**Hand-over after the visit to the track and pond rental firm**

They rent out radio-control cars and boats at their own sites. Steering servos die from water, stripped gears and drivers holding full stick against a kerb. They want a waterproof coreless digital servo, 3,000 a year, supplied with its horn.

**What it must do**
- 32 kg cm (3.14 N m) stall at 8.4 V, and 1.1 N m for short spells.
- 60° in 0.10 s unloaded; travel ±90°.
- A 5.5 kg working pull on the link at 19.8 mm radius, where most of their cars are set.
- On the other cars, a link radius that can be set from 10.5 to 16 mm in steps of 1 mm or less. All links need 1.4 mm holes.
- No more than 1° of free play at the horn when new.
- Stalls against a kerb happen every session, and nothing may break.

**What it must fit**
- A frame opening of 42 x 20.5 mm, with screws up to M4 on 48 x 10 mm.
- 30 mm of room below the frame's top face and 28 mm above it.
- Their spare horns: 25-tooth, 5.9 mm spline with an M3 thread.
- Their receivers: three-way JR plug, 6 to 8.4 V.
- 95 g at most.

**Where it lives**
- Ponds, mud and hosing down: IP67, −10 to 60 °C.
- Their bench staff have hand tools. They want to change a stripped gear without soldering.

**Money and our shop**
- Works cost should stay near €60.
- We are a small precision machining and gear-cutting shop. Our finest hob is module 0.3, and we have none that cuts the servo spline.

# The design

**What the brief means in forces**

Stall is 3.14 N m, or 159 N on a link at 19.8 mm. The 5.5 kg pull is 54 N there, or 1.07 N m. On a short lever the stall force is much higher, and that case governs the shaft bearings and the horn.

**1. A ratio between 255 and 290**

The 20.5 mm opening allows a 20 mm case, which takes a 16 mm motor. A 16 x 19 mm coreless motor stalls at 15.2 mN m and runs at 29,000 rpm on 8.4 V. Four spur stages at 95% each pass on 81%.
- Torque needs at least 3.14 / (0.0152 x 0.81) = 255:1.
- Speed needs at most 29,000 x 6 / 600 = 290:1.

I choose 280:1. Three stages would need about 6.5:1 each. With a 12-tooth pinion in module 0.3 that is a wheel of over 23 mm, and the gear room is 17.6 mm wide.

**2. Folding four stages into 40.5 mm**

In one row the centres alone add up to 38.7 mm, so the train runs back and forth. From the case's middle, the output is at −10.25 mm, gears 1 and 3 share an axis at 0.55, gear 2 is at 9.55 and the motor at 10.45.

Gear 2 therefore turns only 0.9 mm from the motor's axis, and no pin can reach the deck there. Moving it sideways does not help: its 14.7 mm wheel has 1.4 mm to spare each way. An aluminium bridge over the motor pinion carries its lower bush instead, and the second wheel is a hat hung round that bridge. The bridge is a separate piece, so every steel gear drops in from above.

The shared pin is 2 mm hardened steel. Held only in the deck, it would see about 4,000 MPa at stall (374 N at 5.6 mm plus 125 N at 9.4 mm). A bush in the top cover cuts that to little more than a third.

**3. Teeth that our hobs can cut**

| Stage | Teeth | Module | Face, mm |
|---|---|---|---|
| 1 | 11:55 | 0.3 | 1.0 |
| 2 | 12:48 | 0.3 | 1.4 |
| 3 | 12:48 | 0.3 | 2.4 |
| 4 | 12:42 | 0.4 | 4.6 |

The output wheel is 17.24 mm across and nearly fills its room. Pinions are shifted +0.45 and wheels −0.45, which avoids undercut and keeps standard centres. The gears are 16MnCr5, case-hardened; the motor pinion carries only 15 mN m and is brass.

A hob cutting a pinion would run into the wheel beside it, so each compound gear is two pieces. The pinion's end teeth are turned down and pressed into a broached wheel. Pinion 2 is solid on its own arbors, because a bore would leave about 0.55 mm under its teeth at 0.25 N m. Pinion 1 has the same rim but a quarter of the torque, so it is bored.

**4. The output shaft**

A 6 x 13 x 3.5 mm bearing in the cover and a 4 x 11 x 4 mm one in the deck stand 14.65 mm apart, on either side of the mesh. Plain bushes would add play at the horn. At 1.1 N m with the link at 19.8 mm, the upper bearing carries 56 x 24.6 / 14.65 = 94 N from the link and 72 N from the teeth, 166 N in all, against a static rating of 440 N.

We cannot hob the spline, so the gear's blank is metal injection moulded with spline, stop lug and flat. We hob the wheel and grind the journals afterwards.

The lug meets the deck at ±100°. A hollow potentiometer sits directly on the shaft's tail, so gear play does not enter its reading.

**5. A case that sheds heat and keeps water out**

All three case pieces are milled from 6061-T6 and anodised. Steel would weigh nearly three times as much and use up the 95 g on its own. Plastic would hold in the motor's heat, about 5 W at rated torque (1.9² x 1.4 Ω). Die castings would need three dies and still have every seat and joint milled, which 3,000 a year at €60 does not repay.

Heat-conducting paste fills the 0.05 mm round the motor. The board reads a thermistor on the can and lowers the current limit, 5.7 A at most, as the coil warms.

A 0.6 mm cord in a 0.46 mm rebate seals each joint, squeezed 23%. The four case screws stand outboard of it, each with its own ring. A 6 x 1 mm ring seals the shaft.

**6. Two levers on one horn**

One arm has fixed holes at 16.6 and 19.8 mm. The other carries a toothed slider with three holes 3.2 mm apart and four settings 0.8 mm apart, which gives every radius from 9.5 to 18.3 mm in 0.8 mm steps. A plain row of 1.4 mm holes at 0.8 mm pitch would run together. Both pieces are milled from 7075-T6 aluminium and anodised, because moulded nylon, though cheaper, would yield at the slot's ends in a kerb stall. The horn's spline is broached, and an M1.4 machine screw clamps the slider.

**7. Wires**

The three-core lead leaves low at the output end through a rubber grommet, with a cable tie behind it to take a pull. Two wires go to the motor and three to the sensor. None crosses a moving joint.

**Making**
- Top cover, middle case: milled; the gear-side seats and the joint's spigot or room are cut in one set-up, which holds the shaft centres.
- Bottom cover: milled, outside first. Bridge: turned and milled.
- Gears: turned (the output gear moulded), broached or reamed where they have a bore, hobbed; the steel ones case-hardened.
- Horn, slider: milled from both sides, the teeth between them with a 0.4 mm cutter and within 0.02 mm; the horn's spline is broached as far as a groove at its end; both anodised.
- Sensor retainer: injection moulded, drafted. Grommet: compression moulded. Insulating pad: die-cut. Control board: FR4, etched, placed and reflowed.
- Bought: motor, potentiometer, bearings, bushes, pin, shims, seals, screws, washers, ties, plug.

**Assembly**
1. Press the lower bearing into the deck, set the pin, and push the motor, with its pinion already bonded on, in from below with paste.
2. Add shim and gear 1, then the bridge, whose two screws also hold the motor.
3. Add shim, gear 2, output gear and gear 3; grease.
4. Lay the joint's seal round the spigot and lower the top cover with its bearing, bushes and shaft seal.
5. From below, fit potentiometer, retainer and board. Fit grommet and lead, solder, and pull the tie tight.
6. Lay the pad and seals in the bottom cover and close it with four M2 x 25 screws, which clamp all three case pieces.
7. Fit horn, washers and M3 screw.

For service, remove the horn and the four case screws and lift the top cover. Gear 3, the output gear and gear 2 then lift out; gear 1 also needs the bridge off.

**Check against the brief**
- Stall torque: 3.4 N m worked out at the shaft; the whole load path is to be tested.
- 1.1 N m: bearings and drive suffice, with 116 x 28.0 / 14.65 + 72 = 294 N of 440 N on the upper bearing at 9.5 mm, the worst radius, and 4.9 of the motor's 15.2 mN m; how long a warm servo holds it is to be tested.
- 5.5 kg at 19.8 mm: 1.07 N m, which the drive can give; for how long is open, as for the 1.1 N m.
- Speed: 0.097 s for 60° by calculation, before the drag of grease and shaft seal; to be tested.
- Travel: met, ±90° inside stops at ±100°.
- Link radii: met, 9.5 to 18.3 mm in 0.8 mm steps, with 1.4 mm holes.
- Free play: 0.23° from the teeth, about 0.7° estimated with bores; to be tested.
- Frame: met, 40.5 x 20 mm in the 42 x 20.5 mm opening, 26.3 of 30 mm below and 25.1 of 28 mm above. The grommet stands 2.5 mm proud, so the servo goes in tilted, lead end first.
- Frame screws, spline, thread, plug and supply: met, with 4.5 mm holes on 48 x 10 mm for M4 socket heads (7 mm; the end wall leaves 7.5), 25 teeth on 5.9 mm, M3, three-way JR and 6 to 8.4 V.
- Mass: the pieces add up to about 87 g, 4 g of it the metal horn and slider; to be weighed.
- IP67 and −10 to 60 °C: to be tested.
- Gear change without soldering: met for the steel gears; missed for the motor pinion, which is bonded to its motor. Before release the motor's two wires must get a plug that carries 5.7 A, so that motor and pinion are changed together; its room on the board and in the bay has to be worked out, and a motor costs more than a gear. The model doesn't have this plug yet.
- Cost: not costed; machining times and bought parts have to be added up against the €60 before release. Milling without dies and bought bearings serve it; the metal horn, its slider and the motor's plug add to it.
- Kerb stalls: to be tested, and the main risk. There is no slip clutch, and I estimate up to 2,300 MPa on the tooth flanks of the last two stages, which they bear only for short times; how many stalls they and the shared pin last has to be worked out. With the link at 9.5 mm the upper bearing sees up to 331 x 28.0 / 14.65 + 207 = 840 N, 1.9 times its static rating, and the lower one, toward the other end of travel, up to about 490 N, 1.4 times. Both must give way to bearings with higher static ratings, unless the buyer accepts a lower stall torque, which he has still to be asked. In the slotted horn arm I estimate local peaks of 165 MPa at the slot's ends, and the slider's inner hole takes the same 331 N on 1.4 x 1.8 mm, or 131 MPa. Both are too much for wet nylon; the 7075-T6 of horn and slider yields at about 500 MPa, three times the arm's peak. But a metal horn gives less than a nylon one and passes more of a kerb's blow on to the teeth, so the test has to be run with it. Full stick held there puts 5.7² x 1.4 = 45 W into the coil, which warms faster than the can; how soon the board must cut the current to keep it below 155 °C is to be calculated first.

design.py (build123d, millimetres) builds the pieces and their assembly, and ends with product, the parts list, where each made piece names the folder of its shop programs. Its other words: bodies: what moves as one, the first standing still; joins: how the copies of a body hold; joints: a tree, each at 0 in the pose drawn; couples: gears, screws, belts and cables; cables: drawn only; order: each copy with the way it comes from, and how far; show: about six seconds of the product at work; stands: false if it is held, hung or bolted down; mounted: what a wall, door or bench holds; in_place: wound, tied or threaded where it sits; yearly: how many are made in a year; spec: the ratings, loads, sizes and flows of such a product; drives: what moves each axis; tools: tool points with their payload; tolerances: datums, sizes and fits that matter, by piece. Part 1 of 2:

FILE: design.py
"""MC-32 HV: a standard-size waterproof coreless digital servo, 32 kg cm, in an aluminium case."""
import math
from collections import namedtuple

from build123d import *


# ---- Case. Heights are above the base; the three case pieces share this origin.
LENGTH, WIDTH, HEIGHT = 40.5, 20, 38
CORNER_R, TOP_CHAMFER = 2, 1.4
LOW_SEAM, HIGH_SEAM = 2.2, 23.5
END_X = 10.25  # the rooms' ends are centred this far to either side of the middle, one of them on the output
BOSS_D, BOSS_TOP, BOSS_CHAMFER = 11.2, 39.3, 0.3
EAR_SPAN, EAR_WIDTH, EAR_LOW, EAR_TOP = 54.6, 18.6, 26.3, 28.6
EAR_CORNER_R, EAR_BLEND_R, ROOT_R = 2, 3.1, 0.2
MOUNT_X, MOUNT_Y, MOUNT_D = 48, 10, 4.5  # standard servo mounting pattern
MOUNT_MOUTH, MOUNT_MOUTH_R = 3.2, 0.5
RELIEF, RELIEF_DEPTH, RELIEF_END_R = 4.6, 1.3, 0.5
SCREW_INSET = 2.2
CASE_HEAD_D, CASE_HEAD_H, CASE_HEAD_RIM = 3.8, 1.1, 0.4
LEAD_IN = 0.3

# ---- Inside of the case: octagons, given by half their width
ROOM, ROOM_R = 8.8, 5
SPIGOT, LIP, LIP_HEIGHT, LIP_INSIDE = ROOM - 0.025, ROOM - 0.05, 1, 7.9
GROOVE, GROOVE_DEPTH, CASE_CORD = 9.6, 0.46, 0.6  # squeezed 15 to 30% at the limits of cord and rebate
FLOOR, PAD, PAD_T = 0.9, 7.7, 0.5
BAY_TOP, DECK_UNDER, DECK, DECK_TOP, CEILING = 15.5, 21.8, 22.8, 24.8, 33.7
NOTCH_W, NOTCH_Z = 6, 24.1  # the spigot is lowered where the first wheel's recess thins it
CASE_SCREW_D, CASE_SCREW_L, CASE_SCREW_HOLE, CASE_THREAD = 2, 25, 2.2, 4.8
SCREW_CORD, SCREW_SEAT_D, SCREW_SEAT_DEPTH = 0.5, 3.2, 0.4
SCREWS = [(sx * (LENGTH / 2 - SCREW_INSET), sy * (WIDTH / 2 - SCREW_INSET)) for sx in (-1, 1) for sy in (-1, 1)]
MOUNTS = [(sx * MOUNT_X / 2, sy * MOUNT_Y / 2) for sx in (-1, 1) for sy in (-1, 1)]

# ---- Gear train, 280:1. Both gears of a stage are thinned by the same amount
Stage = namedtuple("Stage", "module pinion wheel thinning")
Gear = namedtuple("Gear", "module teeth shift thinning")
STAGE_1 = Stage(0.3, 11, 55, 0.02)
STAGE_2, STAGE_3, STAGE_4 = Stage(0.3, 12, 48, 0.015), Stage(0.3, 12, 48, 0.015), Stage(0.4, 12, 42, 0.01)
SHIFT = 0.45  # pinions are shifted out and wheels in
OUT_X = -END_X
MID_X = OUT_X + STAGE_4.module * (STAGE_4.pinion + STAGE_4.wheel) / 2
PIN_X = MID_X + STAGE_3.module * (STAGE_3.pinion + STAGE_3.wheel) / 2
MOTOR_X = MID_X + STAGE_1.module * (STAGE_1.pinion + STAGE_1.wheel) / 2
PIN_D, PIN_L, PIN_TOP, PIN_VENT = 2, 18, 35.4, 1.8  # ISO 8734 m6, shut in between the floor of its H7 seat and the cover
GEAR_BORE = 2.03  # still runs free where the wheel's press closes it; reamed, and plugged against the carbon, in place of honing
ARBOR_D, ARBOR_L = 1.995, 1.9
SHIM_D, SHIM_T = 3, 0.2
BUSH_D, BUSH_L, BUSH_BORE, BUSH_Z = 4, 2, 2.02, 33.6  # the bore is E7 as sold, and closes to a running fit when pressed in
BUSH_RELIEF_D, BUSH_RELIEF, BUSH_PRESS = 3.6, 0.5, 0.02
WHEEL_1_D, WHEEL_1_T, PINION_1_L = 16.76, 1, 2.8  # the wheel is topped to pass inside the spigot
WHEEL_2_T, WHEEL_2_Z, HAT_D, HAT_BORE, CROWN_Z, CROWN_T = 1.4, 24.3, 10, 7.9, 28.6, 2
WHEEL_3_T, TRAIN_TOP = 2.4, 33.4
SMALL_STUB, LARGE_STUB = (4, 3.45), (5.35, 4.65)  # pinion teeth are turned down to the first size, and key into a wheel drilled to the second
STUB_PRESS, STUB_PLAY, STUB_MOUTH = 0.02, 0.02, 0.1  # tight on the soft tips, free on the flanks, which retaining compound fills
GEAR_1_Z = DECK + SHIM_T
GEAR_3_Z = GEAR_1_Z + PINION_1_L + SHIM_T
RECESS_R = WHEEL_1_D / 2 + 0.1

# ---- Bridge that carries the second gear's lower bush over the motor pinion
BRIDGE_D, BRIDGE_PLAY, BRIDGE_T = 15.6, 0.02, 1.2
DOME_D, DOME_H, TUNNEL_D, TUNNEL_H, SCALLOP_D = 7.4, 5.6, 4.6, 1.8, 4
OPENING_R = WHEEL_1_D / 2 + 0.5  # clears the first wheel however far the play of the motor's screws lets the bridge turn

# ---- Output shaft and its bearings (bore, outside, width)
UPPER_BEARING, LOWER_BEARING = (6, 13, 3.5), (4, 11, 4)  # 618/6 and 694, on either side of the mesh and 14.6 apart
SEAT_PRESS, JOURNAL_PLAY = 0.015, 0.01  # N6 seats, g6 journals
UPPER_RELIEF_D, UPPER_RELIEF, LEDGE_D = 10.6, 0.15, 9
OUT_Z, OUT_T, WEB_D, WEB_DEPTH = 26.1, 4.6, 12.8, 1.5
COLLAR_D, COLLAR_R, END_PLAY, NECK_D, SHOULDER_D = 6.6, 0.5, 0.1, 4.6, 4.5
SHAFT_TOP, SHAFT_HOLE = 44.5, 6.2
SHAFT_CORD, GLAND_D, GLAND_L = 1, 7.6, 1.4
SPLINE_TEETH, SPLINE_D, SPLINE_L = 25, 5.9, 4  # standard 25-tooth servo spline
SPLINE_ROOT_D, SPLINE_LAND, SPLINE_LEAD, SPLINE_RUN_OUT = 5.3, 0.17, 0.4, 0.6
SHAFT_THREAD_D, SHAFT_THREAD_L, CORE_D, CORE_L = 3, 5.8, 2.5, 14.5
TAIL_Z, TAIL_FLAT, TAIL_FLAT_L = 15.6, 3.5, 2.8
TRAVEL, STOP_ANGLE = 90, 100  # to each side: the controller's, and where the lug meets the deck
LUG_W, LUG_Z, LUG_REACH, LUG_CORNER_R, LUG_R = 2.4, 23, 7.6, 0.6, 0.5
SECTOR_R, SECTOR_CORNER_R = 8.2, 1.1

# ---- Coreless motor; heat-conducting paste fills its bore
MOTOR_D, MOTOR_L, MOTOR_BORE = 16, 19, 16.1
MOTOR_SHAFT_D, MOTOR_FLAT, MOTOR_PILOT_D, MOTOR_PILOT_L = 1.5, 1.35, 6, 0.7
MOTOR_TAIL_D, MOTOR_TAIL_L, MOTOR_TAGS, MOTOR_ROOM = 5, 1.5, 11.5, 0.2
MOTOR_PINION_Z, MOTOR_PINION_L, MOTOR_PINION_D = 22.9, 1.4, 4.1  # topped, so that its tips keep a land
BOND_GAP = 0.02
MOTOR_SCREW_Y, MOTOR_SCREW_L, MOTOR_THREAD = 5, 4, 2.4  # M1.6 on the 10 mm circle of 16 mm motors
SMALL_SCREW_D, SMALL_SCREW_HOLE = 1.6, 1.8
SUNK_HEAD_D, SUNK_HEAD_H, COUNTERSINK_D = 3, 1, 3.7  # ISO 7046, whose cone is 3.6 at the top of the head

# ---- Hollow-shaft potentiometer and its retainer
POT_L, POT_W, POT_H, POT_R, POT_PLAY = 11, 10, 2.5, 2.6, 0.1
POT_ROTOR_D, POT_GRIP = 6, 0.02
POT_PITCH, POT_PIN_X, POT_PIN_DROP = 2, 6.5, 0.8
RETAINER, RETAINER_END, RETAINER_T, RETAINER_HOLE, RETAINER_R, POST_D, DRAFT = 8.6, 2, 1.4, 6.4, 0.5, 3.4, 1
POSTS = [(OUT_X - 2.5, y) for y in (-6.7, 6.7)]
BOARD_SCREW_L, BOARD_THREAD = 10, 4.3

# ---- Board and wiring
BOARD, BOARD_Z, BOARD_T, BOARD_END, BOARD_NOTCH_R, BOARD_CORNER_R = 8.6, 9, 1, 3.4, 8.4, 0.6
BOARD_TOP = BOARD_Z + BOARD_T
LEAD_D, LEAD_WEB, MOTOR_WIRE_D, POT_WIRE_D = 1.4, 0.3, 1, 0.7
LEAD_HOLES = [(-10.2, y) for y in (-2.3, 0, 2.3)]  # minus, plus, signal
MOTOR_HOLES = [(1, y) for y in (-6.2, 6.2)]
POT_HOLES = [(0, k * POT_PITCH) for k in (-1, 0, 1)]  # ground, wiper, +5V
LEAD_HOLE_D, MOTOR_HOLE_D, POT_HOLE_D = 1, 0.9, 0.6
WIRE_LOOP_R, WIRE_LOOP_DROP = 2.5, 2.2
EXIT_Z, EXIT_W, EXIT_H = 5.2, 6.4, 2.8
GROMMET_RIM, GROMMET_SQUEEZE, GROMMET_WAIST, GROMMET_FLANGE, BOOT_L, BOOT_TAPER = 0.5, 0.1, 1.4, 0.9, 2.5, 14
STRAP_W, STRAP_T, STRAP_HEAD = 2.3, 1, (4.6, 4.2, 2.9)  # a cable tie behind the grommet takes the pull on the lead
STRAP_X = -LENGTH / 2 + GROMMET_WAIST + GROMMET_FLANGE + STRAP_HEAD[0] / 2

# ---- Horn. Its own origin is the underside of the hub.
HORN_Z, HUB_D, EDGE_R = 39.7, 9.8, 0.2
THICK_LOW, THICK_TOP, THIN_LOW, THIN_TOP = 5.2, 8.2, 4.4, 7
THICK_REACH, THICK_TIP_W = 22.6, 8.6
THIN_REACH, THIN_TIP_W, THIN_ROOT_W = 23.4, 7.9, 9.4
CONE_D, CONE_TOP_D, CONE_H = 8.8, 6.8, 0.9
WELL_D, WELL_FLOOR, HORN_HOLE = 6.4, 8.6, 3.2
SPLINE_GROOVE = 0.6  # at the socket's end, where the broach's chips break off
LINK_D, LINK_PITCH, OUTER_LINK = 1.4, 3.2, 19.8
SLIDER_Y, SLIDER_W, SLIDER_T = -15.1, 7, 1.8
SLIDER_NOSE, SLIDER_CORNER, SLIDER_HEEL = 7, 3.7, 6.5  # from the middle hole to the outer end, the heel's corners and its crown
RACK_PITCH, RACK_R, TONGUE_TEETH, SLIDER_STEPS = 0.8, 0.2, 5, 3  # the slider is set inward a tooth at a time, and so reaches every radius from 9.5 to 18.3
TONGUE_W, TONGUE_H, TONGUE_PLAY, SLOT_W = 2.8, 1, 0.1, 1.5  # the slot passes a link at every setting
SLIDER_SCREW_Y, SLIDER_SCREW_D, SLIDER_SCREW_L = -5.2, 1.4, 4  # under the nose, clear of the holes
WASHER, SPRING_WASHER = (3.2, 6, 0.5), (3.1, 5.6, 1)  # ISO 7092, DIN 7980
HORN_SCREW_L = 10

# ---- Plug (JR pattern) and the coiled lead
PLUG_L, PLUG_W, PLUG_T, PLUG_PITCH = 14, 7.9, 2.7, 2.54
PLUG_GRIP_L, PLUG_GRIP_W, PLUG_GRIP_T = 3.5, 9, 3.5
PLUG_RISE, PLUG_BEND_R = 43, 6
COIL_R, COIL_PITCH = 5.8, 1.5
# The lead's run from the grommet, a leg at a time: (turn to the left, radius or straight length, drop)
LEAD_RUN = [(0, 7, 0), (90, COIL_R, 0.1), (900, COIL_R, 2.5 * COIL_PITCH), (0, 8, 0.6), (0, 14.5, 0), (153, 9.4, 0), (0, 9.2, 0), (85, 6.5, 0)]
TIE_D, TIE_ANGLE, TIE_NECK, TIE_TAILS = 1, 235, 2.2, (7, 3.5)

UP = (Align.CENTER, Align.CENTER, Align.MIN)
DOWN = (Align.CENTER, Align.CENTER, Align.MAX)


def level(z):
    return Plane.XY.offset(z)


def polar(radius, angle):
    return radius * math.cos(angle), radius * math.sin(angle)


def half_section(*points):
    """The (radius, z) outline of a round piece."""
    with BuildSketch(Plane.XZ) as section:
        with BuildLine():
            Polyline(*points, close=True)
        make_face()
    return section.sketch


def rims(shape, z, radius):
    """The circular edges of that radius at that height."""
    return [e for e in shape.edges().filter_by(GeomType.CIRCLE) if abs(e.radius - radius) < 1e-4 and abs(e.center().Z - z) < 1e-4]


def octagon_corners(half):
    flat = half * math.tan(math.pi / 8)
    quarter = [(END_X + half, flat), (END_X + flat, half)]
    upper = quarter + [(-x, y) for x, y in reversed(quarter)]
    return upper + [(-x, -y) for x, y in upper]


def octagon_radius(half):
    return ROOM_R + half - ROOM


def octagon(half):
    """A room of the case: its cut corners pass inboard of the four screws."""
    with BuildSketch() as outline:
        Polygon(*octagon_corners(half), align=None)
        fillet(outline.vertices(), octagon_radius(half))
    return outline.sketch


def flatted(d, across):
    """A round with one flat, toward +y."""
    with BuildSketch() as outline:
        Circle(d / 2)
        with Locations((0, across)):
            Rectangle(d, d, mode=Mode.SUBTRACT)
    return outline.sketch


def tip_d(gear):
    return gear.module * (gear.teeth + 2 + 2 * gear.shift)


def root_d(gear):
    return gear.module * (gear.teeth - 2.5 + 2 * gear.shift)


def pinion_of(stage):
    return Gear(stage.module, stage.pinion, SHIFT, stage.thinning)


def wheel_of(stage):
    return Gear(stage.module, stage.wheel, -SHIFT, stage.thinning)


def involute_teeth(gear, outside=None):
    """Spur teeth of 20 degrees with round roots, the first on +x; outside tops them."""
    module, teeth, shift, thinning = gear
    pressure, pitch = math.radians(20), 2 * math.pi / teeth
    base = module * teeth / 2 * math.cos(pressure)
    root, tip = root_d(gear) / 2, (outside or tip_d(gear)) / 2
    thickness = module * (math.pi / 2 + 2 * shift * math.tan(pressure)) - thinning

    def half_angle(radius):
        roll = math.acos(base / radius)
        return thickness / (module * teeth) + math.tan(pressure) - pressure - math.tan(roll) + roll

    start = max(base, root + 0.3 * module)
    radii = [start + (tip - start) * f for f in (0, 0.12, 0.35, 0.65, 1)]
    edges = []
    for k in range(teeth):
        rising, falling = ([polar(r, k * pitch + side * half_angle(r)) for r in radii] for side in (-1, 1))
        edges += [Edge.make_spline([Vector(p) for p in rising]),
                  Edge.make_three_point_arc(rising[-1], polar(tip, k * pitch), falling[-1]),
                  Edge.make_spline([Vector(p) for p in reversed(falling)]),
                  Edge.make_three_point_arc(falling[0], polar(root, (k + 0.5) * pitch), polar(start, (k + 1) * pitch - half_angle(start)))]
    return Sketch([Face(Wire(edges))])


def stub_socket(stage, stub):
    """The drilled and broached hole of a wheel, for the turned-down teeth of that stage's pinion."""
    with BuildSketch() as outline:
        add(involute_teeth(pinion_of(stage)._replace(thinning=stage.thinning - STUB_PLAY), outside=stub[0] - STUB_PRESS))
        Circle(stub[1] / 2)
    return outline.sketch


def meshed(turn, stage, toward):
    """The turn of a stage's pinion when its wheel stands at turn; toward is the direction from wheel to pinion."""
    return (toward + 180 + (180 - (turn - toward) * stage.wheel) / stage.pinion) % (360 / stage.pinion)


# ---------------------------------------------------------------- case
def ear_blank():
    with BuildSketch() as outline:
        RectangleRounded(LENGTH, WIDTH, CORNER_R)
        RectangleRounded(EAR_SPAN, EAR_WIDTH, EAR_CORNER_R)
        fillet([v for v in outline.vertices() if abs(abs(v.Y) - EAR_WIDTH / 2) < 1e-4 and abs(v.X) < LENGTH / 2], EAR_BLEND_R)
    return outline.sketch


def ear_outline():
    with BuildSketch() as outline:
        add(ear_blank())
        with Locations(*MOUNTS):
            Circle(MOUNT_D / 2, mode=Mode.SUBTRACT)
        with Locations(*[(math.copysign(EAR_SPAN / 2, x), y) for x, y in MOUNTS]):
            Rectangle(EAR_SPAN - MOUNT_X, MOUNT_MOUTH, mode=Mode.SUBTRACT)
        fillet([v for v in outline.vertices() if abs(abs(abs(v.Y) - MOUNT_Y / 2) - MOUNT_MOUTH / 2) < 1e-4], MOUNT_MOUTH_R)
    return outline.sketch


def ear_roots():
    """The blend between the end walls and the top of the ears."""
    with BuildPart() as blend:
        with BuildSketch(level(EAR_TOP - 1)):
            RectangleRounded(LENGTH + 2, WIDTH + 2, CORNER_R + 1)
        extrude(amount=1)
        with BuildSketch(level(EAR_TOP)):
            RectangleRounded(LENGTH, WIDTH, CORNER_R)
        wall = extrude(amount=1)
        fillet([e for e in blend.edges() if abs(e.center().Z - EAR_TOP) < 1e-4 and wall.distance_to(e) < 1e-4], ROOT_R)
        Box(EAR_SPAN, EAR_WIDTH, HEIGHT, align=UP, mode=Mode.INTERSECT)
    return blend.part


def make_top_cover():
    seat_r, bush_r, seat_top = (UPPER_BEARING[1] - SEAT_PRESS) / 2, (BUSH_D - BUSH_PRESS) / 2, CEILING + UPPER_BEARING[2]
    with BuildPart() as cover:
        with BuildSketch(level(HIGH_SEAM)):
            RectangleRounded(LENGTH, WIDTH, CORNER_R)
        extrude(amount=HEIGHT - HIGH_SEAM)
        chamfer(cover.edges().group_by(Axis.Z)[-1], TOP_CHAMFER)
        extrude(level(EAR_LOW) * ear_outline(), EAR_TOP - EAR_LOW)
        add(ear_roots())
        with Locations((OUT_X, 0, HEIGHT)):
            Cylinder(BOSS_D / 2, BOSS_TOP - HEIGHT, align=UP)
        chamfer(rims(cover, BOSS_TOP, BOSS_D / 2), BOSS_CHAMFER)
        fillet(rims(cover, HEIGHT, BOSS_D / 2), ROOT_R)
        # Gear room, with the rebate of the case ring at its mouth
        extrude(level(HIGH_SEAM) * octagon(ROOM), CEILING - HIGH_SEAM, mode=Mode.SUBTRACT)
        extrude(level(HIGH_SEAM) * octagon(GROOVE), GROOVE_DEPTH, mode=Mode.SUBTRACT)
        # Bearing seat, relieved over the inner ring, then the shaft ring's gland and the shaft hole
        with Locations((OUT_X, 0, CEILING)):
            Cylinder(seat_r, UPPER_BEARING[2], align=UP, mode=Mode.SUBTRACT)
            Cylinder(UPPER_RELIEF_D / 2, UPPER_BEARING[2] + UPPER_RELIEF, align=UP, mode=Mode.SUBTRACT)
            Cylinder(GLAND_D / 2, UPPER_BEARING[2] + GLAND_L, align=UP, mode=Mode.SUBTRACT)
            Cylinder(SHAFT_HOLE / 2, BOSS_TOP - CEILING, align=UP, mode=Mode.SUBTRACT)
        # Seats of the bushes
        with Locations((MID_X, 0, BUSH_Z), (PIN_X, 0, BUSH_Z)):
            Cylinder(bush_r, BUSH_L, align=UP, mode=Mode.SUBTRACT)
            Cylinder(BUSH_RELIEF_D / 2, BUSH_L + BUSH_RELIEF, align=UP, mode=Mode.SUBTRACT)
        chamfer(rims(cover, CEILING, seat_r) + rims(cover, CEILING, bush_r) + rims(cover, seat_top + UPPER_RELIEF, GLAND_D / 2), LEAD_IN)
        # M2 threads
        with Locations(*[(x, y, HIGH_SEAM) for x, y in SCREWS]):
            Cylinder(CASE_SCREW_D / 2, CASE_THREAD, align=UP, mode=Mode.SUBTRACT)
            Cylinder(0.4 * CASE_SCREW_D, CASE_THREAD + 1, align=UP, mode=Mode.SUBTRACT)
    return cover.part


def deck_recess():
    """Room for the first wheel, and the bridge's seat."""
    with BuildSketch() as outline:
        with Locations((MID_X, 0)):
            Circle(RECESS_R)
        with Locations((PIN_X, 0)):
            Circle(BRIDGE_D / 2)
    return outline.sketch


def stop_sector():
    """The sweep of the output gear's lug, whose flanks meet its two ends; the lower bearing goes in through its middle."""
    with BuildSketch() as outline:
        Circle(SECTOR_R)
        with BuildSketch(mode=Mode.SUBTRACT):
            for side in (-1, 1):
                with Locations(Rot(0, 0, 180 + side * STOP_ANGLE) * Pos(0, side * (SECTOR_R + LUG_W / 2))):
                    Rectangle(2 * SECTOR_R, 2 * SECTOR_R, mode=Mode.ADD if side < 0 else Mode.INTERSECT)
        fillet([v for v in outline.vertices() if v.X > 0 and abs(v.Y) > SECTOR_R / 2], SECTOR_CORNER_R)
        Circle(LOWER_BEARING[1] / 2 + LEAD_IN)
    return Pos(OUT_X, 0) * outline.sketch


def pot_pocket():
    with BuildSketch() as outline:
        with Locations((OUT_X, 0)):
            RectangleRounded(POT_L + POT_PLAY, POT_W + POT_PLAY, POT_R)
    return outline.sketch


def make_middle_case():
    seat_r, seat_z = (LOWER_BEARING[1] - SEAT_PRESS) / 2, DECK - LOWER_BEARING[2]
    with BuildPart() as case:
        with BuildSketch(level(LOW_SEAM)):
            RectangleRounded(LENGTH, WIDTH, CORNER_R)
        extrude(amount=HIGH_SEAM - LOW_SEAM)
        # Raised deck: it is the top cover's spigot, and holds the stops
        extrude(level(HIGH_SEAM) * octagon(SPIGOT), DECK_TOP - HIGH_SEAM)
        chamfer(case.edges().group_by(Axis.Z)[-1], LEAD_IN)
        extrude(level(DECK) * deck_recess(), DECK_TOP - DECK, mode=Mode.SUBTRACT)
        extrude(level(DECK) * stop_sector(), DECK_TOP - DECK, mode=Mode.SUBTRACT)
        with Locations((MID_X, 0, NOTCH_Z)):
            Box(NOTCH_W, WIDTH, DECK_TOP - NOTCH_Z, align=UP, mode=Mode.SUBTRACT)
        # Electronics bay, sensor pocket and motor bore
        extrude(level(LOW_SEAM) * octagon(GROOVE), GROOVE_DEPTH, mode=Mode.SUBTRACT)
        extrude(level(LOW_SEAM) * octagon(ROOM), BAY_TOP - LOW_SEAM, mode=Mode.SUBTRACT)
        extrude(level(BAY_TOP) * pot_pocket(), POT_H, mode=Mode.SUBTRACT)
        with Locations((MOTOR_X, 0, BAY_TOP)):
            Cylinder(MOTOR_BORE / 2, DECK_UNDER - BAY_TOP, align=UP, mode=Mode.SUBTRACT)
        ceiling = next(face for face in case.faces().filter_by(Plane.XY) if abs(face.center().Z - BAY_TOP) < 1e-4)
        chamfer([edge for wire in ceiling.inner_wires() for edge in wire.edges()], LEAD_IN)
        # Holes through the deck, and the seats of the lower bearing and the middle pin
        with BuildSketch(level(BAY_TOP)):
            for x, d in ((OUT_X, LEDGE_D), (MID_X, PIN_VENT), (MOTOR_X, MOTOR_PILOT_D)):
                with Locations((x, 0)):
                    Circle(d / 2)
            with Locations((MOTOR_X, -MOTOR_SCREW_Y), (MOTOR_X, MOTOR_SCREW_Y)):
                Circle(SMALL_SCREW_HOLE / 2)
        extrude(amount=DECK - BAY_TOP, mode=Mode.SUBTRACT)
        with Locations((OUT_X, 0, seat_z)):
            Cylinder(seat_r, LOWER_BEARING[2], align=UP, mode=Mode.SUBTRACT)
        with Locations((MID_X, 0, PIN_TOP - PIN_L)):
            Cylinder(PIN_D / 2, PIN_L, align=UP, mode=Mode.SUBTRACT)
        chamfer(rims(case, DECK, seat_r) + rims(case, DECK, PIN_D / 2) + rims(case, DECK_UNDER, MOTOR_PILOT_D / 2), LEAD_IN)
        with Locations(*[(x, y, BAY_TOP) for x, y in POSTS]):
            Cylinder(SMALL_SCREW_D / 2, BOARD_THREAD, align=UP, mode=Mode.SUBTRACT)
            Cylinder(1.25 / 2, DECK - BAY_TOP, align=UP, mode=Mode.SUBTRACT)
        with Locations(*[(x, y, LOW_SEAM) for x, y in SCREWS]):
            Cylinder(CASE_SCREW_HOLE / 2, HIGH_SEAM - LOW_SEAM, align=UP, mode=Mode.SUBTRACT)
        # Way out for the lead
        with BuildSketch(Plane.YZ.offset(-LENGTH / 2)):
            with Locations((0, EXIT_Z)):
                SlotOverall(EXIT_W, EXIT_H)
        extrude(amount=LENGTH / 2 - END_X, mode=Mode.SUBTRACT)
    return case.part


def foot():
    """The underside of the bottom cover, between the four reliefs of the screw heads."""
    with BuildSketch() as outline:
        Rectangle(LENGTH, WIDTH)
        with GridLocations(LENGTH, WIDTH, 2, 2):
            RectangleRounded(2 * RELIEF, 2 * RELIEF, RELIEF - SCREW_INSET, mode=Mode.SUBTRACT)
        fillet([v for v in outline.vertices() if abs(v.X) > LENGTH / 2 - 1e-4 or abs(v.Y) > WIDTH / 2 - 1e-4], RELIEF_END_R)
    return outline.sketch


def make_bottom_cover():
    with BuildPart() as cover:
        extrude(foot(), RELIEF_DEPTH)
        with BuildSketch(level(RELIEF_DEPTH)):
            RectangleRounded(LENGTH, WIDTH, CORNER_R)
        extrude(amount=LOW_SEAM - RELIEF_DEPTH)
        # Lip and tray, with room for the motor's rim
        extrude(level(LOW_SEAM) * octagon(LIP), LIP_HEIGHT)
        chamfer(cover.edges().group_by(Axis.Z)[-1], LEAD_IN)
        extrude(level(FLOOR) * octagon(LIP_INSIDE), LOW_SEAM + LIP_HEIGHT - FLOOR, mode=Mode.SUBTRACT)
        with Locations((MOTOR_X, 0, DECK_UNDER - MOTOR_L - MOTOR_ROOM)):
            Cylinder((MOTOR_D + MOTOR_ROOM) / 2, LIP_HEIGHT, align=UP, mode=Mode.SUBTRACT)
        # Screw holes with seats for their rings
        with Locations(*[(x, y, RELIEF_DEPTH) for x, y in SCREWS]):
            Cylinder(CASE_SCREW_HOLE / 2, LOW_SEAM - RELIEF_DEPTH, align=UP, mode=Mode.SUBTRACT)
            Cylinder(SCREW_SEAT_D / 2, SCREW_SEAT_DEPTH, align=UP, mode=Mode.SUBTRACT)
    return cover.part


def make_bridge():
    motor, rim_r, bush_r = MOTOR_X - PIN_X, (BRIDGE_D - BRIDGE_PLAY) / 2, (BUSH_D - BUSH_PRESS) / 2
    with BuildPart() as bridge:
        Cylinder(rim_r, BRIDGE_T, align=UP)
        Cylinder(DOME_D / 2, DOME_H, align=UP)
        with Locations((0, 0, CROWN_Z - DECK)):
            Cylinder(bush_r, BUSH_L, align=DOWN, mode=Mode.SUBTRACT)
            Cylinder(BUSH_RELIEF_D / 2, BUSH_L + BUSH_RELIEF, align=DOWN, mode=Mode.SUBTRACT)
        chamfer(rims(bridge, DOME_H, DOME_D / 2) + rims(bridge, DOME_H, bush_r) + rims(bridge, 0, rim_r), LEAD_IN)
        with BuildSketch():
            with Locations((motor, 0)):
                Circle(TUNNEL_D / 2)
            with Locations((MID_X - PIN_X, 0)):
                Circle(OPENING_R)
        extrude(amount=TUNNEL_H, mode=Mode.SUBTRACT)
        with Locations((motor, -MOTOR_SCREW_Y, BRIDGE_T), (motor, MOTOR_SCREW_Y, BRIDGE_T)):
            CounterSinkHole(SMALL_SCREW_HOLE / 2, COUNTERSINK_D / 2, BRIDGE_T, 90)
            # The countersink's way down past the dome, which also lets the driver in
            flare = (SCALLOP_D - COUNTERSINK_D) / 2
            Cone(COUNTERSINK_D / 2, SCALLOP_D / 2, flare, align=UP, mode=Mode.SUBTRACT)
            with Locations((0, 0, flare)):
                Cylinder(SCALLOP_D / 2, DOME_H, align=UP, mode=Mode.SUBTRACT)
    return bridge.part


# ---------------------------------------------------------------- gears
def stub_pinion(stage, length, stub, stub_l):
    """Its lowest teeth are turned down, behind a lead-in, to key into a wheel."""
    r, outside = stub[0] / 2, tip_d(pinion_of(stage))
    with BuildPart() as gear:
        extrude(involute_teeth(pinion_of(stage)), length)
        revolve(half_section((r - LEAD_IN, 0), (outside, 0), (outside, stub_l), (r, stub_l), (r, LEAD_IN)), Axis.Z, mode=Mode.SUBTRACT)
    return gear.part


def socket_way(stage, stub, low, high):
    """What is drilled, countersunk and broached out of a wheel; the pinion enters from above."""
    mouth, pilot = (stub[0] + STUB_MOUTH) / 2, stub[1] / 2 - LEAD_IN
    with BuildPart() as way:
        extrude(level(low) * stub_socket(stage, stub), high - low)
        with Locations((0, 0, high)):
            Cone(pilot, mouth, mouth - pilot, align=DOWN)
    return way.part


def motor_pinion_bore():
    return flatted(MOTOR_SHAFT_D + BOND_GAP, MOTOR_FLAT + BOND_GAP)


def make_motor_pinion():
    with BuildPart() as gear:
        extrude(involute_teeth(pinion_of(STAGE_1), outside=MOTOR_PINION_D), MOTOR_PINION_L)
        extrude(motor_pinion_bore(), MOTOR_PINION_L, mode=Mode.SUBTRACT)
    return gear.part


def make_first_wheel():
    with BuildPart() as gear:
        extrude(involute_teeth(wheel_of(STAGE_1), outside=WHEEL_1_D), WHEEL_1_T)
        add(socket_way(STAGE_2, SMALL_STUB, 0, WHEEL_1_T), mode=Mode.SUBTRACT)
    return gear.part


def make_first_pinion():
    with BuildPart() as gear:
        add(stub_pinion(STAGE_2, PINION_1_L, SMALL_STUB, WHEEL_1_T))
        Hole(GEAR_BORE / 2)
        chamfer(rims(gear, 0, GEAR_BORE / 2), LEAD_IN)
    return gear.part


def make_second_wheel():
    """A hat: the toothed brim hangs round the bridge."""
    crown = CROWN_Z - WHEEL_2_Z
    with BuildPart() as gear:
        extrude(involute_teeth(wheel_of(STAGE_2)), WHEEL_2_T)
        Cylinder(HAT_D / 2, crown + CROWN_T, align=UP)
        Cylinder(HAT_BORE / 2, crown, align=UP, mode=Mode.SUBTRACT)
        add(socket_way(STAGE_3, SMALL_STUB, crown, crown + CROWN_T), mode=Mode.SUBTRACT)
    return gear.part


def make_second_pinion():
    """Cut solid on its arbors: a bore would leave too thin a rim under its teeth."""
    length = TRAIN_TOP - CROWN_Z
    with BuildPart() as gear:
        add(stub_pinion(STAGE_3, length, SMALL_STUB, CROWN_T))
        with Locations((0, 0, length / 2)):
            Cylinder(ARBOR_D / 2, length + 2 * ARBOR_L)
        chamfer(rims(gear, -ARBOR_L, ARBOR_D / 2) + rims(gear, length + ARBOR_L, ARBOR_D / 2), LEAD_IN)
    return gear.part


def make_third_wheel():
    with BuildPart() as gear:
        extrude(involute_teeth(wheel_of(STAGE_3)), WHEEL_3_T)
        add(socket_way(STAGE_4, LARGE_STUB, 0, WHEEL_3_T), mode=Mode.SUBTRACT)
    return gear.part


def make_third_pinion():
    length = TRAIN_TOP - GEAR_3_Z
    with BuildPart() as gear:
        add(stub_pinion(STAGE_4, length, LARGE_STUB, WHEEL_3_T))
        Hole(GEAR_BORE / 2)
        chamfer(rims(gear, length, GEAR_BORE / 2), LEAD_IN)
    return gear.part


def spline_teeth():
    """The serration of a servo's shaft: square vees between narrow lands."""
    pitch, land = 2 * math.pi / SPLINE_TEETH, SPLINE_LAND / SPLINE_D
    corners = [(SPLINE_D, -land), (SPLINE_D, land), (SPLINE_ROOT_D, pitch / 2)]
    with BuildSketch() as outline:
        Polygon(*[polar(d / 2, k * pitch + turn) for k in range(SPLINE_TEETH) for d, turn in corners], align=None)
    return outline.sketch


def output_blank(stock=0):
    """The output gear without teeth and thread, at the case's heights; stock lies on both journals."""
    journal, tail = ((bore - JOURNAL_PLAY) / 2 + stock for bore in (UPPER_BEARING[0], LOWER_BEARING[0]))
    rim, top, collar, spline = tip_d(wheel_of(STAGE_4)) / 2, OUT_Z + OUT_T, CEILING - END_PLAY, SHAFT_TOP - SPLINE_L
    web, crest = top - WEB_DEPTH, SPLINE_D / 2
    with BuildPart() as gear:
        revolve(half_section((0, OUT_Z), (rim, OUT_Z), (rim, top), (WEB_D / 2, top), (WEB_D / 2, web), (COLLAR_D / 2, web), (COLLAR_D / 2, collar),
                             (journal, collar), (journal, spline - SPLINE_RUN_OUT), (SPLINE_ROOT_D / 2 - 0.05, spline), (0, spline)), Axis.Z)
        fillet(rims(gear, web, COLLAR_D / 2) + rims(gear, web, WEB_D / 2), COLLAR_R)
        # Stop lug, on the neck that passes the first wheel
        with BuildSketch(level(LUG_Z)) as lug:
            Rectangle(LUG_REACH, LUG_W, align=(Align.MAX, Align.CENTER))
            Circle(NECK_D / 2)
            fillet([v for v in lug.vertices() if v.X < 0], LUG_CORNER_R)
        extrude(amount=OUT_Z - LUG_Z)
        fillet(gear.faces().filter_by(Plane.XY).sort_by(Axis.Z)[1].inner_wires()[0].edges(), LUG_R)
        # Lower journal, with the flat that turns the potentiometer
        revolve(half_section((0, TAIL_Z), (tail - LEAD_IN, TAIL_Z), (tail, TAIL_Z + LEAD_IN), (tail, DECK), (SHOULDER_D / 2, DECK), (NECK_D / 2, LUG_Z), (0, LUG_Z)), Axis.Z)
        with Locations((0, TAIL_FLAT, TAIL_Z)):
            Box(2 * LOWER_BEARING[0], LOWER_BEARING[0], TAIL_FLAT_L, align=UP, mode=Mode.SUBTRACT)
        # The spline runs out into the journal's cone, which also leads the shaft ring on
        extrude(level(spline - SPLINE_RUN_OUT) * spline_teeth(), SPLINE_L + SPLINE_RUN_OUT)
        revolve(half_section((crest - SPLINE_LEAD, SHAFT_TOP), (crest + SPLINE_LEAD, SHAFT_TOP), (crest + SPLINE_LEAD, SHAFT_TOP - 2 * SPLINE_LEAD)), Axis.Z, mode=Mode.SUBTRACT)
        with Locations((0, 0, SHAFT_TOP)):
            Cylinder(CORE_D / 2, CORE_L, align=DOWN, mode=Mode.SUBTRACT)
    return gear.part


def make_output_gear():  # the blank is injection moulded with its spline, which no hob here can cut
    with BuildPart() as gear:
        add(output_blank())
        extrude(level(TAIL_Z) * involute_teeth(wheel_of(STAGE_4)), SHAFT_TOP - TAIL_Z, mode=Mode.INTERSECT)
        with Locations((0, 0, SHAFT_TOP)):
            Cylinder(SHAFT_THREAD_D / 2, SHAFT_THREAD_L, align=DOWN, mode=Mode.SUBTRACT)
    return gear.part


# ---------------------------------------------------------------- horn and mouldings
def arm_outline(root_w, reach, tip_w):
    """A round about the shaft, and one arm that tapers toward +y to a round tip."""
    root, tip = root_w / 2, tip_w / 2
    centre = reach - tip
    lean = math.asin((root - tip) / centre)
    (root_x, root_y), (tip_x, tip_y) = polar(root, lean), polar(tip, lean)
    with BuildSketch() as outline:
        with BuildLine():
            for side in (-1, 1):
                Line((side * root_x, root_y), (side * tip_x, centre + tip_y))
            ThreePointArc((tip_x, centre + tip_y), (0, reach), (-tip_x, centre + tip_y))
            ThreePointArc((root_x, root_y), (0, -root), (-root_x, root_y))
        make_face()
    return outline.sketch


def arm(outline, low, top):
    """One arm, with a rounded upper edge."""
    with BuildPart() as layer:
        extrude(level(low) * outline, top - low)
        fillet(layer.edges().group_by(Axis.Z)[-1], EDGE_R)
    return layer.part


def tongue_outline(steps=0, play=0):
    """The slider's tongue about its middle hole, or its bed with room for so many steps: rounded vees in the middle, plain round ends."""
    travel, teeth, half = steps * RACK_PITCH, TONGUE_TEETH + steps, (TONGUE_W + play) / 2
    side = [(half + k % 2 * RACK_PITCH / 2, travel - k * RACK_PITCH / 2) for k in range(2 * teeth + 1)]
    with BuildSketch() as outline:
        with BuildLine():
            for sx in (-1, 1):
                Polyline(*[(sx * x, y) for x, y in side], (sx * half, SLIDER_SCREW_Y))
            ThreePointArc((half, travel), (0, travel + half), (-half, travel))
            ThreePointArc((half, SLIDER_SCREW_Y), (0, SLIDER_SCREW_Y - half), (-half, SLIDER_SCREW_Y))
        make_face()
        fillet([v for v in outline.vertices() if v.Y > SLIDER_SCREW_Y + 1e-4], RACK_R)
    return outline.sketch


def make_horn():
    socket = SHAFT_TOP - HORN_Z
    thick_arm = Rot(0, 0, 180) * arm_outline(HUB_D, THICK_REACH, THICK_TIP_W)
    thin_arm = arm_outline(THIN_ROOT_W, THIN_REACH, THIN_TIP_W)
    with BuildPart() as horn:
        add([arm(thick_arm, THICK_LOW, THICK_TOP), arm(thin_arm, THIN_LOW, THIN_TOP)])
        Cylinder(CONE_D / 2, THIN_LOW + EDGE_R, align=UP)
        with Locations((0, 0, THICK_TOP)):
            Cone(CONE_D / 2, CONE_TOP_D / 2, CONE_H, align=UP)
        with Locations((0, 0, WELL_FLOOR)):
            Cylinder(WELL_D / 2, CONE_H, align=UP, mode=Mode.SUBTRACT)
        with BuildSketch():
            Circle(HORN_HOLE / 2)
            with Locations((0, OUTER_LINK), (0, OUTER_LINK - LINK_PITCH)):
                Circle(LINK_D / 2)
        extrude(amount=WELL_FLOOR, mode=Mode.SUBTRACT)
        # Socket for the 25-tooth spline, a push fit between a plain lead-in and the broach's groove
        extrude(spline_teeth(), socket, mode=Mode.SUBTRACT)
        with Locations((0, 0, socket)):
            Cylinder(SHAFT_HOLE / 2, SPLINE_GROOVE, align=DOWN, mode=Mode.SUBTRACT)
        Cone(SHAFT_HOLE / 2 + LEAD_IN, SHAFT_HOLE / 2, socket - SPLINE_L, align=UP, mode=Mode.SUBTRACT)
        # Toothed bed of the slider, and the narrow slot for its screw and the link
        extrude(Pos(0, SLIDER_Y, THICK_TOP) * tongue_outline(SLIDER_STEPS, TONGUE_PLAY), -TONGUE_H - TONGUE_PLAY / 2, dir=(0, 0, 1), mode=Mode.SUBTRACT)
        inner = LINK_PITCH + SLIDER_STEPS * RACK_PITCH
        with BuildSketch(level(THICK_LOW)):
            with Locations((0, SLIDER_Y + (inner + SLIDER_SCREW_Y) / 2)):
                SlotCenterToCenter(inner - SLIDER_SCREW_Y, SLOT_W, rotation=90)
        extrude(amount=THICK_TOP - THICK_LOW, mode=Mode.SUBTRACT)
    return horn.part


def make_horn_slider():
    half = SLIDER_W / 2
    with BuildPart() as slider:
        with BuildSketch() as plate:
            with BuildLine():
                ThreePointArc((-half, half - SLIDER_NOSE), (0, -SLIDER_NOSE), (half, half - SLIDER_NOSE))
                ThreePointArc((half, SLIDER_CORNER), (0, SLIDER_HEEL), (-half, SLIDER_CORNER))
                for x in (-half, half):
                    Line((x, half - SLIDER_NOSE), (x, SLIDER_CORNER))
            make_face()
            fillet(plate.vertices().group_by(Axis.Y)[-1], 3 * EDGE_R)
        extrude(amount=SLIDER_T)
        fillet(slider.edges().group_by(Axis.Z)[-1], EDGE_R)
        with GridLocations(0, LINK_PITCH, 1, 3):
            Hole(LINK_D / 2)
        # Toothed tongue, and the screw's M1.4 thread, tapped right through
        with BuildSketch():
            add(tongue_outline())
            with Locations((0, 0), (0, -LINK_PITCH)):
                Circle(LINK_D / 2, mode=Mode.SUBTRACT)
        extrude(amount=-TONGUE_H)
        with Locations((0, SLIDER_SCREW_Y, -TONGUE_H)):
            Cylinder(SLIDER_SCREW_D / 2, TONGUE_H + SLIDER_T, align=UP, mode=Mode.SUBTRACT)
    return slider.part


def make_sensor_retainer():
    """A horseshoe that follows the bay's end, round the potentiometer's rotor; its two posts stand on the board."""
    plate = BAY_TOP - RETAINER_T
    with BuildPart() as retainer:
        with BuildSketch(level(plate)) as outline:
            add(octagon(RETAINER))
            with Locations((OUT_X + RETAINER_END, 0)):
                Rectangle(LENGTH, WIDTH, align=(Align.MIN, Align.CENTER), mode=Mode.SUBTRACT)
            with Locations((OUT_X, 0)):
                Circle(RETAINER_HOLE / 2, mode=Mode.SUBTRACT)
            fillet([v for v in outline.vertices() if v.X > OUT_X + RETAINER_END - 1e-4], RETAINER_R)
        extrude(amount=RETAINER_T)
        with BuildSketch(level(plate)):
            with Locations(*POSTS):
                Circle(POST_D / 2)
        extrude(amount=BOARD_TOP - plate, taper=DRAFT / 2)
        with Locations(*[(x, y, BAY_TOP) for x, y in POSTS]):
            Hole(SMALL_SCREW_HOLE / 2)
    return retainer.part


def make_lead_grommet():
    """z points out of the case, from the wall's outer face."""
    with BuildPart() as grommet:
        with BuildSketch():
            SlotOverall(EXIT_W + 2 * GROMMET_RIM, EXIT_H + 2 * GROMMET_RIM)
        extrude(amount=BOOT_L, taper=BOOT_TAPER)
        with BuildSketch():
            SlotOverall(EXIT_W + 2 * GROMMET_SQUEEZE, EXIT_H + 2 * GROMMET_SQUEEZE)
        extrude(amount=-GROMMET_WAIST)
        with BuildSketch(level(-GROMMET_WAIST)):
            SlotOverall(EXIT_W + 2 * GROMMET_RIM, EXIT_H + 2 * GROMMET_RIM)
        extrude(amount=-GROMMET_FLANGE, taper=30)
        with BuildSketch():  # tight on the ribbon's three cores and on its web
            with GridLocations(LEAD_D, 0, 3, 1):
                Circle(LEAD_D / 2 - GROMMET_SQUEEZE)
            Rectangle(2 * LEAD_D, LEAD_WEB)
        extrude(amount=2 * BOOT_L, both=True, mode=Mode.SUBTRACT)
    return grommet.part


def make_insulating_pad():
    with BuildPart() as pad:
        extrude(octagon(PAD), PAD_T)
    return pad.part


def board_outline():
    with BuildSketch() as outline:
        add(octagon(BOARD))
        with Locations((BOARD_END, 0)):
            Rectangle(LENGTH, WIDTH, align=(Align.MIN, Align.CENTER), mode=Mode.SUBTRACT)
        with Locations((MOTOR_X, 0)):
            Circle(BOARD_NOTCH_R, mode=Mode.SUBTRACT)
        fillet(outline.vertices().group_by(Axis.X)[-1], BOARD_CORNER_R)
    return outline.sketch


def make_control_board():
    with BuildPart() as board:
        extrude(board_outline(), BOARD_T)
        for holes, d in ((LEAD_HOLES, LEAD_HOLE_D), (MOTOR_HOLES, MOTOR_HOLE_D), (POT_HOLES, POT_HOLE_D), (POSTS, SMALL_SCREW_HOLE)):
            with Locations(*holes):
                Hole(d / 2)
    return board.part


# ---------------------------------------------------------------- bought parts
def make_motor():
    """Can, front plate, inner magnet and brush cap; the front face is z = 0."""
    r, bore, pilot = MOTOR_D / 2, MOTOR_SHAFT_D / 2 + 0.02, MOTOR_PILOT_D / 2 - 0.01
    with BuildPart() as motor:
        revolve(half_section((bore, MOTOR_PILOT_L), (pilot, MOTOR_PILOT_L), (pilot, 0), (r - 0.3, 0), (r, -0.3), (r, -MOTOR_L),
                             (MOTOR_TAIL_D / 2, -MOTOR_L), (MOTOR_TAIL_D / 2, -MOTOR_L - MOTOR_TAIL_L), (0, -MOTOR_L - MOTOR_TAIL_L), (0, -MOTOR_L),
                             (bore, -MOTOR_L), (bore, 1 - MOTOR_L), (r - 1, 1 - MOTOR_L), (r - 1, -2.6), (r - 2, -2.6), (r - 2, 4.5 - MOTOR_L), (bore, 4.5 - MOTOR_L)), Axis.Z)
        with GridLocations(0, 2 * MOTOR_SCREW_Y, 1, 2):
            Cylinder(SMALL_SCREW_D / 2, MOTOR_THREAD, align=DOWN, mode=Mode.SUBTRACT)
        with Locations((0, -MOTOR_TAGS / 2, -MOTOR_L), (0, MOTOR_TAGS / 2, -MOTOR_L)):
            Box(2, 0.2, 1.2, align=DOWN)
    return motor.part


def make_motor_rotor():
    """Shaft, commutator, disc and the self-supporting cup coil."""
    r, shaft, front = MOTOR_D / 2, MOTOR_SHAFT_D / 2, MOTOR_PINION_Z + MOTOR_PINION_L - DECK_UNDER
    with BuildPart() as rotor:
        revolve(half_section((0, front), (shaft - 0.2, front), (shaft, front - 0.3), (shaft, 4.1 - MOTOR_L), (r - 1.8, 4.1 - MOTOR_L), (r - 1.8, -3), (r - 1.2, -3),
                             (r - 1.2, 3 - MOTOR_L), (1.4, 3 - MOTOR_L), (1.4, 1.1 - MOTOR_L), (shaft, 1.1 - MOTOR_L), (shaft, 0.1 - MOTOR_L), (0, 0.1 - MOTOR_L)), Axis.Z)
        with Locations((0, MOTOR_FLAT, MOTOR_PINION_Z - DECK_UNDER)):  # the flat's end sets the pinion's height
            Box(MOTOR_SHAFT_D, MOTOR_SHAFT_D, MOTOR_PINION_L, align=UP, mode=Mode.SUBTRACT)
    return rotor.part


def make_potentiometer():
    with BuildPart() as pot:
        with BuildSketch():
            RectangleRounded(POT_L, POT_W, POT_R)
        extrude(amount=POT_H)
        Hole(POT_ROTOR_D / 2 + 0.02)
        with BuildSketch(Plane.XZ) as pin:
            Polygon((4, 0), (4, -POT_PIN_DROP - 0.15), (POT_PIN_X, -POT_PIN_DROP - 0.15), (POT_PIN_X, 0.15 - POT_PIN_DROP), (4.3, 0.15 - POT_PIN_DROP), (4.3, 0), align=None)
        for _, y in POT_HOLES:
            extrude(Pos(0, y) * pin.sketch, 0.4, both=True)
    return pot.part


def make_potentiometer_rotor():
    with BuildPart() as rotor:
        Cylinder(POT_ROTOR_D / 2, POT_H, align=UP)
        extrude(flatted(LOWER_BEARING[0] - JOURNAL_PLAY - POT_GRIP, TAIL_FLAT - POT_GRIP), POT_H, mode=Mode.SUBTRACT)
    return rotor.part


def ring(bore, outside, width):
    with BuildPart() as part:
        Cylinder(outside / 2, width, align=UP)
        Hole(bore / 2)
    return part.part


def inner_ring(bore, outside, width):
    return ring(bore, bore + 0.3 * (outside - bore), width)


def outer_ring(bore, outside, width):
    """With the balls and cage, which lie back from its faces."""
    balls, shoulder = (bore + 0.3 * (outside - bore)) / 2 + 0.03, (outside - 0.3 * (outside - bore)) / 2
    with BuildPart() as part:
        revolve(half_section((outside / 2, 0), (outside / 2, width), (shoulder, width), (shoulder, width - 0.2), (balls, width - 0.2), (balls, 0.2), (shoulder, 0.2), (shoulder, 0)), Axis.Z)
    return part.part


def make_upper_inner_ring():
    return inner_ring(*UPPER_BEARING)


def make_upper_outer_ring():
    return outer_ring(*UPPER_BEARING)


def make_lower_inner_ring():
    return inner_ring(*LOWER_BEARING)


def make_lower_outer_ring():
    return outer_ring(*LOWER_BEARING)


def make_middle_pin():
    with BuildPart() as pin:
        Cylinder(PIN_D / 2, PIN_L, align=UP)
        chamfer(pin.edges().filter_by(GeomType.CIRCLE), LEAD_IN)
    return pin.part


def make_pin_bush():
    with BuildPart() as bush:
        add(ring(BUSH_BORE, BUSH_D, BUSH_L))
        chamfer(bush.edges().filter_by(GeomType.CIRCLE), 0.1)
    return bush.part


def make_shim():
    return ring(PIN_D + 0.1, SHIM_D, SHIM_T)


def o_ring(bore, cord):
    with BuildPart() as seal:
        Torus((bore + cord) / 2, cord / 2)
    return seal.part


def make_shaft_ring():
    return o_ring(UPPER_BEARING[0], SHAFT_CORD)


def make_screw_ring():
    return o_ring(CASE_SCREW_D, SCREW_CORD)


def make_case_ring():
    """An O-ring as it lies round the spigot."""
    path = octagon(SPIGOT + CASE_CORD / 2).wire()
    with BuildPart() as seal:
        with BuildSketch(Plane(path @ 0, z_dir=path % 0)):
            Circle(CASE_CORD / 2)
        sweep(path=path)
    return seal.part


def cross_recess(span):
    with BuildSketch() as outline:
        Rectangle(span, span / 4)
        Rectangle(span / 4, span)
    return outline.sketch


def make_case_screw():
    r, head = CASE_SCREW_D / 2, CASE_HEAD_D / 2
    with BuildPart() as screw:
        with BuildSketch(Plane.XZ):
            with BuildLine():
                Polyline((0.8 * r, CASE_HEAD_H), (0, CASE_HEAD_H), (0, -CASE_SCREW_L), (r - LEAD_IN, -CASE_SCREW_L), (r, LEAD_IN - CASE_SCREW_L), (r, 0), (head, 0), (head, CASE_HEAD_RIM))
                RadiusArc((head, CASE_HEAD_RIM), (0.8 * r, CASE_HEAD_H), -1.3)
            make_face()
        revolve(axis=Axis.Z)
        extrude(level(0.2) * cross_recess(2), CASE_HEAD_H, mode=Mode.SUBTRACT)
    return screw.part

def make_motor_screw():
    r, head = SMALL_SCREW_D / 2, SUNK_HEAD_D / 2
    with BuildPart() as screw:
        revolve(half_section((0, 0), (head, 0), (head, head - r - SUNK_HEAD_H), (r, -SUNK_HEAD_H), (r, 0.2 - MOTOR_SCREW_L), (r - 0.2, -MOTOR_SCREW_L), (0, -MOTOR_SCREW_L)), Axis.Z)
        extrude(cross_recess(1.5), -0.8, mode=Mode.SUBTRACT)
    return screw.part


def pan_screw(d, length, head_d, head_h, tip_d, tip_l):
    with BuildPart() as screw:
        Cylinder(head_d / 2, head_h, align=UP)
        fillet(screw.edges().sort_by(Axis.Z)[-1], 0.5 * head_h)
        revolve(half_section((0, 0), (d / 2, 0), (d / 2, tip_l - length), (tip_d / 2, -length), (0, -length)), Axis.Z)
        extrude(level(0.4 * head_h) * cross_recess(d), head_h, mode=Mode.SUBTRACT)
    return screw.part


def make_board_screw():
    return pan_screw(SMALL_SCREW_D, BOARD_SCREW_L, 3.2, 1.3, 1.2, 0.2)


def make_slider_screw():
    return pan_screw(SLIDER_SCREW_D, SLIDER_SCREW_L, 2.5, 0.5, 1, 0.2)


def make_horn_screw():
    with BuildPart() as screw:
        with BuildSketch(Plane.XZ):
            with BuildLine():
                Polyline((1.3, 1.65), (0, 1.65), (0, -HORN_SCREW_L), (1.15, -HORN_SCREW_L), (1.5, 0.35 - HORN_SCREW_L), (1.5, 0), (2.85, 0), (2.85, 0.3))
                RadiusArc((2.85, 0.3), (1.3, 1.65), -2.6)
            make_face()
        revolve(axis=Axis.Z)
        with BuildSketch(level(1.65)):
            RegularPolygon(1, 6, major_radius=False)
        extrude(amount=-1.1, mode=Mode.SUBTRACT)
    return screw.part


def make_washer():
    return ring(*WASHER)


def make_spring_washer():
    with BuildPart() as washer:
        add(ring(*SPRING_WASHER))
        Box(0.4, SPRING_WASHER[1], 2 * SPRING_WASHER[2], align=(Align.CENTER, Align.MAX, Align.CENTER), mode=Mode.SUBTRACT)
    return washer.part


def make_plug():
    """The wires enter at x = 0 and the sockets face +x."""
    with BuildPart() as plug:
        Box(PLUG_L, PLUG_W, PLUG_T, align=(Align.MIN, Align.CENTER, Align.CENTER))
        chamfer(plug.edges().filter_by(Axis.X).group_by(Axis.Z)[0], 0.6)  # the bevels key it
        with Locations((0, 0, PLUG_T / 2)):
            Box(PLUG_GRIP_L, PLUG_GRIP_W, PLUG_GRIP_T, align=(Align.MIN, Align.CENTER, Align.MAX))
        for x, size, depth, taper in ((PLUG_L, 1.6, -0.3, 45), (PLUG_L, 0.9, -6, 0), (0, 1.8, 2, 0)):
            with BuildSketch(Plane.YZ.offset(x)):
                with GridLocations(PLUG_PITCH, 0, 3, 1):
                    Rectangle(size, size)
            extrude(amount=depth, taper=taper, mode=Mode.SUBTRACT)
        with BuildSketch(level(PLUG_T / 2)):  # windows of the contacts' latches
            with Locations((PLUG_L / 2, 0)), GridLocations(0, PLUG_PITCH, 1, 3):
                Rectangle(3, 1.6)
        extrude(amount=-0.5, mode=Mode.SUBTRACT)
    return plug.part


def make_cable_tie():
    """Drawn tight round the ribbon, which runs along x; the head hangs below it."""
    with BuildPart() as tie:
        with BuildSketch(Plane.YZ):
            SlotOverall(3 * LEAD_D + 2 * STRAP_T, LEAD_D + 2 * STRAP_T)
            SlotOverall(3 * LEAD_D, LEAD_D, mode=Mode.SUBTRACT)
        extrude(amount=STRAP_W / 2, both=True)
        with Locations((0, 0, -LEAD_D / 2)):
            Box(*STRAP_HEAD, align=DOWN)
    return tie.part


def make_twist_tie():
    """A loop round the coil in the xz plane, standing on z = 0, with the twist and its two tails toward +x."""
    wide, high = 3 * LEAD_D + TIE_D + 0.2, EXIT_Z + LEAD_D / 2
    twist = Vector(wide / 2 + TIE_NECK, 0, high / 2 + TIE_D / 2)
    with BuildSketch(Plane.XZ) as loop:
        with Locations((0, twist.Z)):
            RectangleRounded(wide, high, 1.2)
    path = loop.sketch.wire()
    with BuildPart() as tie:
        with BuildSketch(Plane(path @ 0, z_dir=path % 0)):
            Circle(TIE_D / 2)
        sweep(path=path)
        with BuildSketch(Plane.YZ.offset(wide / 2).shift_origin((wide / 2, 0, twist.Z))) as strands:
            SlotCenterToCenter(0.8 * TIE_D, 0.9 * TIE_D)
        add(Solid.extrude_linear_with_rotation(strands.sketch.face(), (wide / 2, 0, twist.Z), (TIE_NECK, 0, 0), 270))
        with Locations(twist):
            Sphere(TIE_D)
        for length, way in zip(TIE_TAILS, ((0.2, -0.4, 0.9), (-0.1, 0.4, -0.9))):
            with Locations(Plane(twist, z_dir=way)):
                Cylinder(TIE_D / 2, length, align=UP)
    return tie.part


# ---------------------------------------------------------------- places
TURN_3 = meshed(0, STAGE_4, 0)
TURN_2 = meshed(TURN_3, STAGE_3, 0)
TURN_1 = meshed(TURN_2, STAGE_2, 180)
TURN_MOTOR = meshed(TURN_1, STAGE_1, 0)
MOTOR_SCREW_Z = DECK + BRIDGE_T - COUNTERSINK_D / 2 + SMALL_SCREW_D / 2 + SUNK_HEAD_H
WASHER_Z = HORN_Z + WELL_FLOOR


def at(x, z, turn=0, y=0):
    return Location((x, y, z), (0, 0, turn))


def head_down(x, y, z, turn=0):
    return at(x, z, turn, y) * Rot(180, 0, 0)


def lead_stations():
    """Places along the middle core, each with x pointing the way that the lead runs and z up."""
    place = at(-LENGTH / 2 - BOOT_L, EXIT_Z, 180)
    stations = [place]
    for turn, size, drop in LEAD_RUN:
        steps = max(round(turn / 45), 1)
        for _ in range(steps):
            ahead = Pos(0, size) * Rot(0, 0, turn / steps) * Pos(0, -size) if turn else Pos(size, 0)
            place = place * ahead * Pos(0, 0, -drop / steps)
            stations.append(place)
    return [*stations, place * Pos(0, 0, PLUG_BEND_R) * Rot(0, -PLUG_RISE, 0) * Pos(0, 0, -PLUG_BEND_R)]


STATIONS = lead_stations()
PLUG_PLACE = STATIONS[-1]
COIL_CENTRE = (STATIONS[3] * Pos(0, COIL_R)).position


def lead_core(k):
    """One core of the ribbon, k = -1, 0 or 1: from its hole in the board, through the cable tie, the grommet and the coil, into the plug."""
    x, y = LEAD_HOLES[k + 1]
    points = [["case", [x, y, BOARD_TOP - 0.5], [0, 0, -1]], ["case", [STRAP_X + STRAP_W / 2, k * LEAD_D, EXIT_Z], [-1, 0, 0]]]
    pitches = [LEAD_D] * (len(STATIONS) - 3) + [LEAD_D + 0.3, PLUG_PITCH - 0.4, PLUG_PITCH, PLUG_PITCH]  # the cores part at the plug
    for place, pitch in zip([*STATIONS, PLUG_PLACE * Pos(2, 0)], pitches):
        points.append(["case", list((place * Pos(0, -k * pitch)).position), list(place.x_axis.direction)])
    return points


def motor_wire(x, y):
    tag, z = math.copysign(MOTOR_TAGS / 2, y), DECK_UNDER - MOTOR_L - 0.7
    return [["case", [MOTOR_X - 1, tag, z], [-1, 0, 0]], ["case", [x + 3.6, tag, z], [-1, 0, 0]], ["case", [x, y, z + 3.6], [0, 0, 1]], ["case", [x, y, BOARD_TOP - 0.5], [0, 0, 1]]]


def sensor_wire(x, y):
    """One turn of slack lets it be soldered to sensor and board before they go into the case."""
    z, bend = BAY_TOP - POT_PIN_DROP, 3 * POT_WIRE_D
    points = [["case", [OUT_X + POT_PIN_X, y, z], [1, 0, 0]]]
    for quarter in range(5):
        along, across = polar(1, quarter * math.pi / 2)
        points.append(["case", [x - bend + WIRE_LOOP_R * across, y + WIRE_LOOP_R * (1 - along), z - WIRE_LOOP_DROP * quarter / 4], [along, across, -0.2 * (0 < quarter < 4)]])
    return [*points, ["case", [x, y, z - WIRE_LOOP_DROP - bend], [0, 0, -1]], ["case", [x, y, BOARD_TOP - 0.5], [0, 0, -1]]]


if __name__ == "__main__":
    shim, bush, case_ring, screw_ring = make_shim(), make_pin_bush(), make_case_ring(), make_screw_ring()
    case_screw, motor_screw, board_screw = make_case_screw(), make_motor_screw(), make_board_screw()
    assembly = Compound(children=[
        Location() * make_middle_case(),  # Middle case-1
        Location() * make_top_cover(),  # Top cover-1
        Location() * make_bottom_cover(),  # Bottom cover-1
        *[at(0, z + GROOVE_DEPTH / 2) * case_ring for z in (LOW_SEAM, HIGH_SEAM)],  # Case O-ring
